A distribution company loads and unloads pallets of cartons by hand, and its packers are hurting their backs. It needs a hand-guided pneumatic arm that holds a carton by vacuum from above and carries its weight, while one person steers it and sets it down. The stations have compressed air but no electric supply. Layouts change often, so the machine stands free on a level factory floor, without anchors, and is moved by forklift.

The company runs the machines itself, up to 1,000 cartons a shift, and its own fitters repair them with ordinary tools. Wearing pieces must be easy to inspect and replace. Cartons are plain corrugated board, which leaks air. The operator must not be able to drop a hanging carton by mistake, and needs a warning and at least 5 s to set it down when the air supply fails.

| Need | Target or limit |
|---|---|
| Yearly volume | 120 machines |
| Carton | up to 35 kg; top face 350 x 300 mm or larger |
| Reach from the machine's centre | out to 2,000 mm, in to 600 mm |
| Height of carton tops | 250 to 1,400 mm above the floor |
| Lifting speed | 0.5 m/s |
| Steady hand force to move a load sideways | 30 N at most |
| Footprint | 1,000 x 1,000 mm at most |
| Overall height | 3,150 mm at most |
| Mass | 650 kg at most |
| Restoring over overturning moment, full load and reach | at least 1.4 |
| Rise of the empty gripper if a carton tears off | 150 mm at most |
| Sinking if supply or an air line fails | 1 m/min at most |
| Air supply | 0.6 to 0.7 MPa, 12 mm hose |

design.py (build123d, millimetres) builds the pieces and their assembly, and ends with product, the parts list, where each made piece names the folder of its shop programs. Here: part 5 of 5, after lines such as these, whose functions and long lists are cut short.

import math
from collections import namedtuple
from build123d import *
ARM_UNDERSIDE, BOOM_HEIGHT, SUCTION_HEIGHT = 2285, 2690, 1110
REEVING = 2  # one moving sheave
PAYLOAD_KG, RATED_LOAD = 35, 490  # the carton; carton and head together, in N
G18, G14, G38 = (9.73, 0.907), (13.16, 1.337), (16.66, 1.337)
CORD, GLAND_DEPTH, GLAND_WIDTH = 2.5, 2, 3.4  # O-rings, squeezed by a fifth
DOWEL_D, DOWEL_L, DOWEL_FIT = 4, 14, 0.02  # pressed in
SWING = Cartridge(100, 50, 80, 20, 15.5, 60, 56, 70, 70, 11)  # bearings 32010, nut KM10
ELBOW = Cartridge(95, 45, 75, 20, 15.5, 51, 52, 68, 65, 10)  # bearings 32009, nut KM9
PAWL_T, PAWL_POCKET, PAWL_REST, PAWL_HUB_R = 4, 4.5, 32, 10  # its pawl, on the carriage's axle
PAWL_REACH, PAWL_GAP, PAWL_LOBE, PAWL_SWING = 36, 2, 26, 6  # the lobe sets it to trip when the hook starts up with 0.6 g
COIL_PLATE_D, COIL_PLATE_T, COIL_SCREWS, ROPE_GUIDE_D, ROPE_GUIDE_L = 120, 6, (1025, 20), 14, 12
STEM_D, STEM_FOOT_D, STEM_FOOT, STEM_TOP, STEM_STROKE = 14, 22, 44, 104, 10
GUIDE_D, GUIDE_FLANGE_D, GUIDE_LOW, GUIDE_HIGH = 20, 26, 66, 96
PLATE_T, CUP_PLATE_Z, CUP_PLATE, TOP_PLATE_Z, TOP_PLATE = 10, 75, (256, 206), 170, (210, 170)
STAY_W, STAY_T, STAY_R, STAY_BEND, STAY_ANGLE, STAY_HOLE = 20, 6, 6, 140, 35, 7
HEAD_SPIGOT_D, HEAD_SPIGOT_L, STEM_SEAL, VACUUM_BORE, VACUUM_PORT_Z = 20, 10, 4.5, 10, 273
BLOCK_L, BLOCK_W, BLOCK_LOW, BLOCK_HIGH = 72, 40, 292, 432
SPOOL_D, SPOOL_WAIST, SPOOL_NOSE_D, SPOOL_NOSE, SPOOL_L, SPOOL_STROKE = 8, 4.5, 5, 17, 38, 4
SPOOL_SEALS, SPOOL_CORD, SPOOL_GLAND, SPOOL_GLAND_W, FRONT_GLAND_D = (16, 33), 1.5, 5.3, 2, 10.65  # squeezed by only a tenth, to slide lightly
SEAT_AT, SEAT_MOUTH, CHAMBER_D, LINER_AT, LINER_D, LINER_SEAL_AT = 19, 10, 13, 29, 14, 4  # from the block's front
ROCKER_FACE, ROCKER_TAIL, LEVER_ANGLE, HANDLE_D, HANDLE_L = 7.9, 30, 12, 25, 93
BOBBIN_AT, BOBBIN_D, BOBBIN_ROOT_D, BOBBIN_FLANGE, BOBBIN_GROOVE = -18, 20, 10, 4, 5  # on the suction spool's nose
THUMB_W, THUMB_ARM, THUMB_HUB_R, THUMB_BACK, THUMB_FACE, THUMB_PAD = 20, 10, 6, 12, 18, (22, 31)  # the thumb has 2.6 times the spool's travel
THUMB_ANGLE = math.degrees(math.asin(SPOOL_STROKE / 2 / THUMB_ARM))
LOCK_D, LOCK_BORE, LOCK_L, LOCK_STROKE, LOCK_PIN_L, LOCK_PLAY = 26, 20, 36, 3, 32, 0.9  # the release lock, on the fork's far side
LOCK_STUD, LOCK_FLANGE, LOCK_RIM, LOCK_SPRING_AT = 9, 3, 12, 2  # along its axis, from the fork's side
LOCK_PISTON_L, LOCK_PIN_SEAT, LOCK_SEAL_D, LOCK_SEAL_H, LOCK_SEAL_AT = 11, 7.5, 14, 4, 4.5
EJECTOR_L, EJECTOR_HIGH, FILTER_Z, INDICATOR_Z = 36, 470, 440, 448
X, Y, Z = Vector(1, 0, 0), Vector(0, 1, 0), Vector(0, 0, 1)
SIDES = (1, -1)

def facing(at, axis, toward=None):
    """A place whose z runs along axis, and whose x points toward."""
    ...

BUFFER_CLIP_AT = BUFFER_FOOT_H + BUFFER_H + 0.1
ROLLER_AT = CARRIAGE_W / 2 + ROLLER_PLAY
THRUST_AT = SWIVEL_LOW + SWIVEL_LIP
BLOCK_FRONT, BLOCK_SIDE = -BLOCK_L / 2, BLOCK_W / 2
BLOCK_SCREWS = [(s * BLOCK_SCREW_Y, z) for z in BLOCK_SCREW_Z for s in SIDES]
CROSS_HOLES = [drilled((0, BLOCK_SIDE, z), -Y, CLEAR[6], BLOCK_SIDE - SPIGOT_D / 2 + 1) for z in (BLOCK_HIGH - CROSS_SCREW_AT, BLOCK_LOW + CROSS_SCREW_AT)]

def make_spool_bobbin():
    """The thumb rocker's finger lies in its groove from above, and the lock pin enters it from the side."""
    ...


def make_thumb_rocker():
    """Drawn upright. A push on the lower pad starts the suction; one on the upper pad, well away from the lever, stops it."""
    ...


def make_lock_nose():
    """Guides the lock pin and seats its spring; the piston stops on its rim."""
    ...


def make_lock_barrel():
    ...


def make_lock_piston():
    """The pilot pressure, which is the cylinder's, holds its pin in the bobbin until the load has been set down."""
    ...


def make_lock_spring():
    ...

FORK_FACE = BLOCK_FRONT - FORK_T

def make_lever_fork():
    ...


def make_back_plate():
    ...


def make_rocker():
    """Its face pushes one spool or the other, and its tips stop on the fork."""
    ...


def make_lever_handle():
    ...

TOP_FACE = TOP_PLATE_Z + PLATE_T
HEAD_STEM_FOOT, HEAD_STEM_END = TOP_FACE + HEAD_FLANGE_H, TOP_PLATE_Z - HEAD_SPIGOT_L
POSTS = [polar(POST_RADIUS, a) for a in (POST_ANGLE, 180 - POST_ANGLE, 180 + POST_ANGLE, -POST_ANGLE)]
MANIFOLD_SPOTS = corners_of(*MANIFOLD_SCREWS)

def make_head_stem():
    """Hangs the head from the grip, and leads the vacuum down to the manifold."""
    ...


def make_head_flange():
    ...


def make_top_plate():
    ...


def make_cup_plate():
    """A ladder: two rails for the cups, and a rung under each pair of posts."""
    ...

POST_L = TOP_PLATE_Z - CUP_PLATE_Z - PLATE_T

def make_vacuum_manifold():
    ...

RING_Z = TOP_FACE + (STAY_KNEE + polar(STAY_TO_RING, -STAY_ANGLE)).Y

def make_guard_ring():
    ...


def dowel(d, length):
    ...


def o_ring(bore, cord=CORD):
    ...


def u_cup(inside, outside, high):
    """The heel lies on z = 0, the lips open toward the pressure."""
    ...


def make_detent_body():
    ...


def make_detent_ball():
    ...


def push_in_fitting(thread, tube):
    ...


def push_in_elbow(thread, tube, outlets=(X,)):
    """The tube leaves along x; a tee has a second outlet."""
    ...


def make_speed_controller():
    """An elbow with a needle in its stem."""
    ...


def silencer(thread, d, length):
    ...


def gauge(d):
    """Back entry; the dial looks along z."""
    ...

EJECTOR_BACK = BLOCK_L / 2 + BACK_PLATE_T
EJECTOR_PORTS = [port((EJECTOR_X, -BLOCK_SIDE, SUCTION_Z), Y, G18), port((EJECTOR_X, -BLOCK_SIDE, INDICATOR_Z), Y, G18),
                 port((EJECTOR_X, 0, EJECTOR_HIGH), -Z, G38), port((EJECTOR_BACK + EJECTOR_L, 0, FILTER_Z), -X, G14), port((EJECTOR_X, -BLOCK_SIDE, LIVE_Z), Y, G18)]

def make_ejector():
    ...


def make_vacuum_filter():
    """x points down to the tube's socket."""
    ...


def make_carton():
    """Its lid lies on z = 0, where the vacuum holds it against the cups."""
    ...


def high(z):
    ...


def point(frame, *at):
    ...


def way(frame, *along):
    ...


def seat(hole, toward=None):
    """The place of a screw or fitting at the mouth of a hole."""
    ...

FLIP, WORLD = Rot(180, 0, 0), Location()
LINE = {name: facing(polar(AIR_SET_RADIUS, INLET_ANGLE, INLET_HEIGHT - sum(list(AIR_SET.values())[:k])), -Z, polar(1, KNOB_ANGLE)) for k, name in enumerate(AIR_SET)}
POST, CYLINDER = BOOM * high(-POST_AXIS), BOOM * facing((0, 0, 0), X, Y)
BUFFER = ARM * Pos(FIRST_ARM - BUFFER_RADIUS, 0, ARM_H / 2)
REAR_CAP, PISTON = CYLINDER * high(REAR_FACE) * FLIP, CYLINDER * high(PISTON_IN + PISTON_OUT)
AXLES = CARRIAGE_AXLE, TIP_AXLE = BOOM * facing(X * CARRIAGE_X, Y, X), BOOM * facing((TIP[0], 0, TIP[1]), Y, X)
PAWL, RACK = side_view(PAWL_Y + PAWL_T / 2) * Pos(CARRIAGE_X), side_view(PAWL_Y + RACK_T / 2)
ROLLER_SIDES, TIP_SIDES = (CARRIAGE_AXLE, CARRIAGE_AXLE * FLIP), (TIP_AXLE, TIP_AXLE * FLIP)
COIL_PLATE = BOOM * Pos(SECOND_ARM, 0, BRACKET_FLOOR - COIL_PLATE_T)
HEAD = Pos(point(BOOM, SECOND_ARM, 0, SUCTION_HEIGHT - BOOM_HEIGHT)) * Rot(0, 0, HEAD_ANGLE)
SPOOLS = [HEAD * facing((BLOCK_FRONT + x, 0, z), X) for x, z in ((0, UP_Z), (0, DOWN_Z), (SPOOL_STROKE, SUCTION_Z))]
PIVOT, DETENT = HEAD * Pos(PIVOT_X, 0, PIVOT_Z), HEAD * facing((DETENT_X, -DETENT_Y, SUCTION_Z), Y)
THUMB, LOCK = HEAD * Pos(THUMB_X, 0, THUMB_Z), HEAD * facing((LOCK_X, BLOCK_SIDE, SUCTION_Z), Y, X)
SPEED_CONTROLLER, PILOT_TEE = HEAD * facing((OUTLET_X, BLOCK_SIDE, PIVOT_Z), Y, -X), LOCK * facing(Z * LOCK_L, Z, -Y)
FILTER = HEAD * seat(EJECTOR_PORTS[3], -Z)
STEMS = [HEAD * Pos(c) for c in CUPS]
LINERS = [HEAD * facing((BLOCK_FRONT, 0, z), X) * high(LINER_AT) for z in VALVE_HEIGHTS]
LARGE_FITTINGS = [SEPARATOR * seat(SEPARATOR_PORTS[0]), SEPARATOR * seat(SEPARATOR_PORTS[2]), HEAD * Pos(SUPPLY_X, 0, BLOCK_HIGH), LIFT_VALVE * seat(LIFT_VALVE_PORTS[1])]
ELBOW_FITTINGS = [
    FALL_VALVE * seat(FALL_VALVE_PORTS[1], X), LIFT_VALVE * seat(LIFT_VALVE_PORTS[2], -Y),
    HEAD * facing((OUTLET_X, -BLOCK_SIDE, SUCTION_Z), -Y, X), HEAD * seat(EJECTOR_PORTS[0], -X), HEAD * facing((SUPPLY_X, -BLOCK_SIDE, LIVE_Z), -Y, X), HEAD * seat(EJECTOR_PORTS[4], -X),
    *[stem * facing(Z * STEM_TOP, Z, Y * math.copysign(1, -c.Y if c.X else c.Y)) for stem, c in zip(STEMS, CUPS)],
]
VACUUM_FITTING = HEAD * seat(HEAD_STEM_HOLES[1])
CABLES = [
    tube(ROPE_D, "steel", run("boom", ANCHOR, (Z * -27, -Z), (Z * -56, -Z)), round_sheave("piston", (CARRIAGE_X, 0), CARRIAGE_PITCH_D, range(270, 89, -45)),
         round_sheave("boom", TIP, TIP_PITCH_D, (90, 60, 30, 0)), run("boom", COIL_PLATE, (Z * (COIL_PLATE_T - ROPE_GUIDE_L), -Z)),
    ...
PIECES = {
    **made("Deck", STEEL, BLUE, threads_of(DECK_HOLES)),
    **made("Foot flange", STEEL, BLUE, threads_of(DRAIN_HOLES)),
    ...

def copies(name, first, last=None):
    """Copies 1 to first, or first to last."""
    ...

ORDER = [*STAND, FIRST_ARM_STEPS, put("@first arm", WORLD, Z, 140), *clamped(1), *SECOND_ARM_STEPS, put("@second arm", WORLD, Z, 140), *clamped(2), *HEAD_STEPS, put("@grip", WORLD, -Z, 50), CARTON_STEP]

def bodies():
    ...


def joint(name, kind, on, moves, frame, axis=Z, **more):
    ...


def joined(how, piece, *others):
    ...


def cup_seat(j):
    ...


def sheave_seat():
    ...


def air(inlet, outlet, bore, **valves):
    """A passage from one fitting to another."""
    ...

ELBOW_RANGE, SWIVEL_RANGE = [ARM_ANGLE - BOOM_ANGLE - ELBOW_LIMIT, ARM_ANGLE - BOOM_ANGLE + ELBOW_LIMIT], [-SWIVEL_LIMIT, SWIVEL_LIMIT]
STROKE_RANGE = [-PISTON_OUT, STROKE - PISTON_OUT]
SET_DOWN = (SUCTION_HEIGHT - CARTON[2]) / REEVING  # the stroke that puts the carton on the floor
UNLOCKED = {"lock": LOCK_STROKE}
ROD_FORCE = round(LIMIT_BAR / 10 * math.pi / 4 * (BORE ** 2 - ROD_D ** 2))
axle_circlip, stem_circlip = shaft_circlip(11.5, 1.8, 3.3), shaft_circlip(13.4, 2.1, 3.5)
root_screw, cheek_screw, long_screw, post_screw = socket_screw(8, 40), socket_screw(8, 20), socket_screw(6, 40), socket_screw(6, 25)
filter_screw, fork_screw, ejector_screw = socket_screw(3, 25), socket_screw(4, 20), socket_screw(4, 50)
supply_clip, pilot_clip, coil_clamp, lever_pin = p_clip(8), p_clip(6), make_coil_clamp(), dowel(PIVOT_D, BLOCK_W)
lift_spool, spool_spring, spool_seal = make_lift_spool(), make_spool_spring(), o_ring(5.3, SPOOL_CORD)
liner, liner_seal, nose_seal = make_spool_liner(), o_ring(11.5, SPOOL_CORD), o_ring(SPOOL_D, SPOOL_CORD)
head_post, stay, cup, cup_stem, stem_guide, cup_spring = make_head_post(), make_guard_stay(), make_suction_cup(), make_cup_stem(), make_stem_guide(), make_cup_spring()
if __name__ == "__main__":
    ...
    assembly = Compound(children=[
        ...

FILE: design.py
        SPOOLS[2] * high(BOBBIN_AT) * make_spool_bobbin(),  # Spool bobbin-1
        *[p * high(z) * spool_seal for p in SPOOLS for z in SPOOL_SEALS],  # Spool seal
        *[p * liner for p in LINERS],  # Spool liner
        *[p * high(LINER_SEAL_AT) * liner_seal for p in LINERS],  # Liner seal
        *[p * high(SPOOL_GLAND_W / 2 - LINER_AT) * nose_seal for p in LINERS],  # Nose seal
        *[HEAD * seat(h) * post_screw for h in CROSS_HOLES],  # Cross screw
        DETENT * make_detent_body(),  # Detent body-1
        DETENT * make_detent_ball(),  # Detent ball-1
        HEAD * make_lever_fork(),  # Lever fork-1
        *[HEAD * facing((FORK_FACE, y, z), -X) * fork_screw for y, z in BLOCK_SCREWS],  # Fork screw
        PIVOT * Rot(90, 0, 0) * make_rocker(),  # Rocker-1
        PIVOT * facing(-X * ROCKER_TAIL, -X) * make_lever_handle(),  # Lever handle-1
        THUMB * Rot(90, 0, THUMB_ANGLE) * make_thumb_rocker(),  # Thumb rocker-1
        *[p * facing(-Y * BLOCK_SIDE, Y) * lever_pin for p in (PIVOT, THUMB)],  # Lever pin
        LOCK * make_lock_nose(),  # Lock nose-1
        LOCK * make_lock_barrel(),  # Lock barrel-1
        LOCK * make_lock_piston(),  # Lock piston-1
        LOCK * high(LOCK_RIM + LOCK_PIN_SEAT - LOCK_PIN_L) * dowel(DOWEL_D, LOCK_PIN_L),  # Lock pin-1
        LOCK * high(LOCK_RIM + LOCK_SEAL_AT) * u_cup(LOCK_SEAL_D, LOCK_BORE, LOCK_SEAL_H),  # Lock seal-1
        LOCK * high(LOCK_SPRING_AT) * make_lock_spring(),  # Lock spring-1
        PILOT_TEE * push_in_elbow(G18, 6, (X, -X)),  # Pilot tee-1
        SPEED_CONTROLLER * make_speed_controller(),  # Speed controller-1
        HEAD * facing(X * BLOCK_L / 2, X, Y) * make_back_plate(),  # Back plate-1
        HEAD * make_ejector(),  # Ejector-1
        *[HEAD * facing((EJECTOR_BACK + EJECTOR_L, y, z), X) * ejector_screw for y, z in BLOCK_SCREWS],  # Ejector screw
        HEAD * seat(EJECTOR_PORTS[1]) * gauge(30),  # Vacuum indicator-1
        HEAD * seat(EJECTOR_PORTS[2]) * silencer(G38, 22, 30),  # Ejector silencer-1
        FILTER * make_vacuum_filter(),  # Vacuum filter-1

        HEAD * make_head_stem(),  # Head stem-1
        HEAD * high(HEAD_STEM_END + STEM_SEAL) * o_ring(HEAD_SPIGOT_D - 2 * GLAND_DEPTH),  # Stem seal-1
        VACUUM_FITTING * push_in_fitting(G14, 10),  # Vacuum fitting-1
        HEAD * high(TOP_FACE) * make_head_flange(),  # Head flange-1
        HEAD * high(TOP_PLATE_Z) * make_top_plate(),  # Top plate-1
        HEAD * make_vacuum_manifold(),  # Vacuum manifold-1
        *[HEAD * Pos(p + Z * HEAD_STEM_FOOT) * long_screw for p in MANIFOLD_SPOTS],  # Long screw
        *[HEAD * Pos(p + Z * (TOP_PLATE_Z - POST_L)) * head_post for p in POSTS],  # Head post
        *[HEAD * p * post_screw for p in (*[Pos(s + Z * (TOP_FACE + STAY_T)) for s in POSTS], *[Pos(s + Z * CUP_PLATE_Z) * FLIP for s in POSTS])],  # Post screw
        *[HEAD * facing(Z * TOP_FACE, Z, p) * stay for p in POSTS],  # Guard stay
        HEAD * high(RING_Z) * make_guard_ring(),  # Guard ring-1
        HEAD * high(CUP_PLATE_Z) * make_cup_plate(),  # Cup plate-1
        *[p * stem_guide for p in STEMS],  # Stem guide
        *[p * cup_stem for p in STEMS],  # Cup stem
        *[p * high(STEM_FOOT) * cup_spring for p in STEMS],  # Cup spring
        *[p * stem_circlip for p in (*[s * high(GUIDE_HIGH) for s in STEMS], COIL_PLATE * high(-1.2), BUFFER * high(BUFFER_CLIP_AT))],  # Stem circlip
        *[p * cup for p in STEMS],  # Suction cup
        HEAD * make_carton(),  # Carton-1
    ])

    product = {
        "name": "air balancer with a carton suction head",
        "yearly": 120,
        "pieces": PIECES,
        "bodies": bodies(),
        "joins": [
            *joined("weld", "Lower pipe-1", "Foot flange-1", "Column flange-1", *copies("Column rib", 4), *copies("Port boss", 3)),
            *joined("weld", "Upper pipe-1", *copies("Column flange", 2, 3), *copies("Column rib", 5, 8)),
            *joined("weld", "Foot flange-1", *copies("Column rib", 4)), *joined("weld", "Column flange-1", *copies("Column rib", 4)),
            *joined("weld", "Column flange-2", *copies("Column rib", 5, 8)), *joined("weld", "Column flange-3", *copies("Column rib", 5, 8)),
            *joined("weld", "Swing housing-1", "Top flange-1", *copies("Gusset", 4)), *joined("weld", "Top flange-1", *copies("Gusset", 4)),
            *joined("weld", "Arm tube-1", *copies("Arm hub", 2), *copies("Arm cap", 2), "Buffer pin-1"),
            *joined("weld", "Elbow post-1", "Cylinder sleeve-1", "Valve pad-1", *copies("Brace lug", 2)), *joined("weld", "Stop horn-1", *copies("Brace lug", 2)),
            *joined("weld", "Cylinder sleeve-1", "Sleeve flange-1"), *joined("weld", "Boom tube-1", "Root plate-1"), *joined("weld", "Brace tube-1", "Brace plug-1", "Brace eye-1"),
            *joined("weld", "Guard ring-1", *copies("Guard stay", 4)),
            *joined("press", "Swing cap-1", "Swing lip seal-1"), *joined("press", "Elbow cap-1", "Elbow lip seal-1"),
            *joined("press", "Arm hub-1", "Hub dowel-1"), *joined("press", "Arm hub-2", "Hub dowel-2"),
            *joined("press", "Cylinder head-1", "Rod bush-1"), *joined("press", "Swing housing-1", "Seal bush-1"), *joined("press", "Elbow post-1", "Seal bush-2"),
            *joined("press", "Swivel barrel-1", "Stop dowel-1"), *joined("press", "Swivel pin-1", "Stop dowel-2"), *joined("press", "Lock piston-1", "Lock pin-1"),
            *joined("press", "Brace tube-1", "Brace cap-1"), *joined("press", "Lever fork-1", *copies("Lever pin", 2)), *joined("press", "Cup plate-1", *copies("Stem guide", 6)),
            *joined("press", "Swing spindle-1", *copies("Swing cone", 2)), *joined("press", "Elbow spindle-1", *copies("Elbow cone", 2)), *joined("press", "Swivel barrel-1", "Thrust race-1"),
            *joined("press", "Carriage sheave-1", "Bearing outer-1"), *joined("press", "Tip sheave-1", "Bearing outer-2"),
            *joined("glue", "Cylinder head-1", "Piston bumper-1"), *joined("glue", "Rear cap-1", "Piston bumper-2"),
            *joined("glue", "Piston rod-1", "Piston-1"),  # a permanent thread lock, so that it is the carriage that comes off
            *joined("glue", "Piston rod-1", "Carriage-1"), *joined("glue", "Head stem-1", "Head flange-1"), *joined("glue", "Rope socket-1", "Swivel barrel-1"),
            *joined("glue", "Rocker-1", "Lever handle-1"), *joined("glue", "Suction spool-1", "Spool bobbin-1"), *joined("glue", "Lock nose-1", "Lever fork-1", "Lock barrel-1"),
            *joined("snap", "Inspection cover-1", "Sight plug-1"),
        ],

        "joints": [
            joint("swing", "hinge", "base", "arm", high(ARM_UNDERSIDE), holds_by=["Brake pad-1", "Swing spindle-1"]),
            joint("elbow", "hinge", "arm", "boom", POST, range=ELBOW_RANGE, holds_by=["Brake pad-2", "Elbow spindle-1"]),
            joint("stroke", "slide", "boom", "piston", PISTON, range=STROKE_RANGE),
            joint("lift", "cord", "boom", "hook", COIL_PLATE * high(COIL_PLATE_T - ROPE_GUIDE_L), -Z, range=[REEVING * end for end in STROKE_RANGE]),
            joint("swivel", "hinge", "hook", "head", HEAD * high(THRUST_AT), range=SWIVEL_RANGE, holds_by="hand"),
            joint("pawl", "hinge", "piston", "pawl", PAWL * high(PAWL_T / 2), -Z, range=[0, PAWL_SWING], holds_by="load"),
            joint("carriage sheave", "hinge", "piston", "carriage sheave", CARRIAGE_AXLE),
            joint("tip sheave", "hinge", "boom", "tip sheave", TIP_AXLE),
            *[joint(name, "hinge", "piston", name, p * high(ROLLER_AT)) for name, p in zip(("near roller", "far roller"), ROLLER_SIDES)],
            joint("lever", "hinge", "head", "lever", PIVOT, Y, range=[-LEVER_ANGLE, LEVER_ANGLE], holds_by="hand"),
            *[joint(name, "slide", "head", name, p, range=[0, SPOOL_STROKE]) for name, p in zip(("up spool", "down spool"), SPOOLS)],
            joint("suction", "slide", "head", "suction spool", SPOOLS[2], range=[-SPOOL_STROKE, 0], holds_by=["Detent ball-1", "Suction spool-1"], after=UNLOCKED),
            joint("thumb", "hinge", "head", "thumb", THUMB, Y, range=[0, 2 * THUMB_ANGLE], after=UNLOCKED),
            joint("lock", "slide", "head", "lock", LOCK, range=[0, LOCK_STROKE], holds_by="load"),
            joint("detent", "slide", "head", "detent ball", DETENT, -Z, range=[0, 1]),
            *[joint(f"cup {k}", "slide", "head", f"cup {k}", p * high(GUIDE_LOW), range=[0, STEM_STROKE]) for k, p in enumerate(STEMS, 1)],
        ],
        "stops": [
            *[{"joint": "elbow", "at": end, "between": ["Stop horn-1", "Elbow buffer-1"]} for end in ELBOW_RANGE],
            *[{"joint": "swivel", "at": end, "between": ["Stop dowel-2", "Stop dowel-1"]} for end in SWIVEL_RANGE],
            *[{"joint": "pawl", "at": end, "between": ["Jump pawl-1", name]} for end, name in ((0, "Carriage-1"), (PAWL_SWING, "Jump rack-1"))],
            *[{"joint": "lock", "at": end, "between": ["Lock piston-1", name]} for end, name in ((0, "Lock nose-1"), (LOCK_STROKE, "Lock barrel-1"))],
            *[{"joint": "stroke", "at": end, "between": ["Piston-1", f"Piston bumper-{k}"]} for end, k in zip(STROKE_RANGE, (2, 1))],
            *[{"joint": "lever", "at": s * LEVER_ANGLE, "between": ["Rocker-1", "Lever fork-1"]} for s in SIDES],
            *[{"joint": "suction", "at": end, "between": ["Suction spool-1", name]} for end, name in ((-SPOOL_STROKE, "Valve block-1"), (0, "Back plate-1"))],
            *[{"joint": f"cup {k}", "at": end, "between": [f"{name}-{k}", f"Stem guide-{k}"]} for k in range(1, 7) for end, name in ((0, "Stem circlip"), (STEM_STROKE, "Cup stem"))],
        ],
        "loops": [{"between": ["suction spool", "thumb"], "type": "slot", "at": point(THUMB * Rot(0, -THUMB_ANGLE, 0), 0, 0, -THUMB_ARM), "axis": way(HEAD, *Y), "along": list(Z)}],
        "couples": [{"follows": "lift", "drive": "stroke", "ratio": REEVING, "cable": True}],
        "followers": [
            *[{"joint": name, "between": [f"Lift spool-{k}", "Rocker-1"], "toward": -1} for k, name in enumerate(("up spool", "down spool"), 1)],
            {"joint": "detent", "between": ["Detent ball-1", "Suction spool-1"], "toward": -1},
        ],
        "springs": [
            *[{"copy": f"Spool spring-{k}", "from": ["head", point(p, 0, 0, BLOCK_L)], "to": [name, point(p, 0, 0, SPOOL_L)]} for k, name, p in zip((1, 2), ("up spool", "down spool"), SPOOLS)],
            {"copy": "Lock spring-1", "from": ["head", point(LOCK, 0, 0, LOCK_SPRING_AT)], "to": ["lock", point(LOCK, 0, 0, LOCK_RIM)]},
            *[{"copy": f"Cup spring-{k}", "from": ["head", point(p, 0, 0, GUIDE_LOW)], "to": [f"cup {k}", point(p, 0, 0, STEM_FOOT)]} for k, p in enumerate(STEMS, 1)],
        ],
        "cables": CABLES,
        "drives": [{"joint": "stroke", "by": ["Cylinder barrel-1", "Piston-1"], "rated": ROD_FORCE, "peak": ROD_FORCE, "speed": 250}],  # air only lifts; weight lowers, and the hand swings both arms
        "tools": [{"on": "Cup plate-1", "at": point(HEAD, 0, 0, 0), "payload_kg": PAYLOAD_KG}],
        "carries": [{"on": copies("Cup stem", 6), "newtons": round(9.81 * PAYLOAD_KG)}],
        "tolerances": {"Swing housing": cup_seat(SWING), "Elbow post": cup_seat(ELBOW), "Carriage sheave": sheave_seat(), "Tip sheave": sheave_seat()},
        "order": ORDER,
        "show": [
            {"move": {"lever": LEVER_ANGLE, "stroke": -70}, "seconds": 0.6},
            {"move": {"lever": 0, "swing": 55, "elbow": -35, "swivel": 90}, "seconds": 1.6},
            {"move": {"lever": -LEVER_ANGLE, "stroke": SET_DOWN}, "seconds": 2},
            {"move": {"lever": 0, **UNLOCKED}, "seconds": 0.2},
            {"move": {"thumb": 2 * THUMB_ANGLE}, "seconds": 0.3},
            {"move": {"thumb": 0}, "seconds": 0.2},
            {"move": {"lever": LEVER_ANGLE, "lock": 0}, "seconds": 0.2},
            {"move": {"stroke": 0, "swing": -20, "elbow": 60, "swivel": -30}, "seconds": 1.8},
            {"move": {"lever": 0, "swing": 0, "elbow": 0, "swivel": 0}, "seconds": 1},
        ],
        "spec": {
            "grams": 565000,
            "loads": [{"on": "Swivel pin-1", "newtons": RATED_LOAD, "way": [0, 0, -1]}, {"in": "Cylinder barrel-1", "bar": 7}],
            "flows": [
                air(LINE["coupler"], LARGE_FITTINGS[0], 6),
                air(LARGE_FITTINGS[2], SPEED_CONTROLLER, 2, open={"lever": LEVER_ANGLE}, shut={"lever": 0}),
                air(LARGE_FITTINGS[2], ELBOW_FITTINGS[2], 2, open={"suction": 0}, shut={**UNLOCKED, "suction": -SPOOL_STROKE}),
            ],
        },
    }
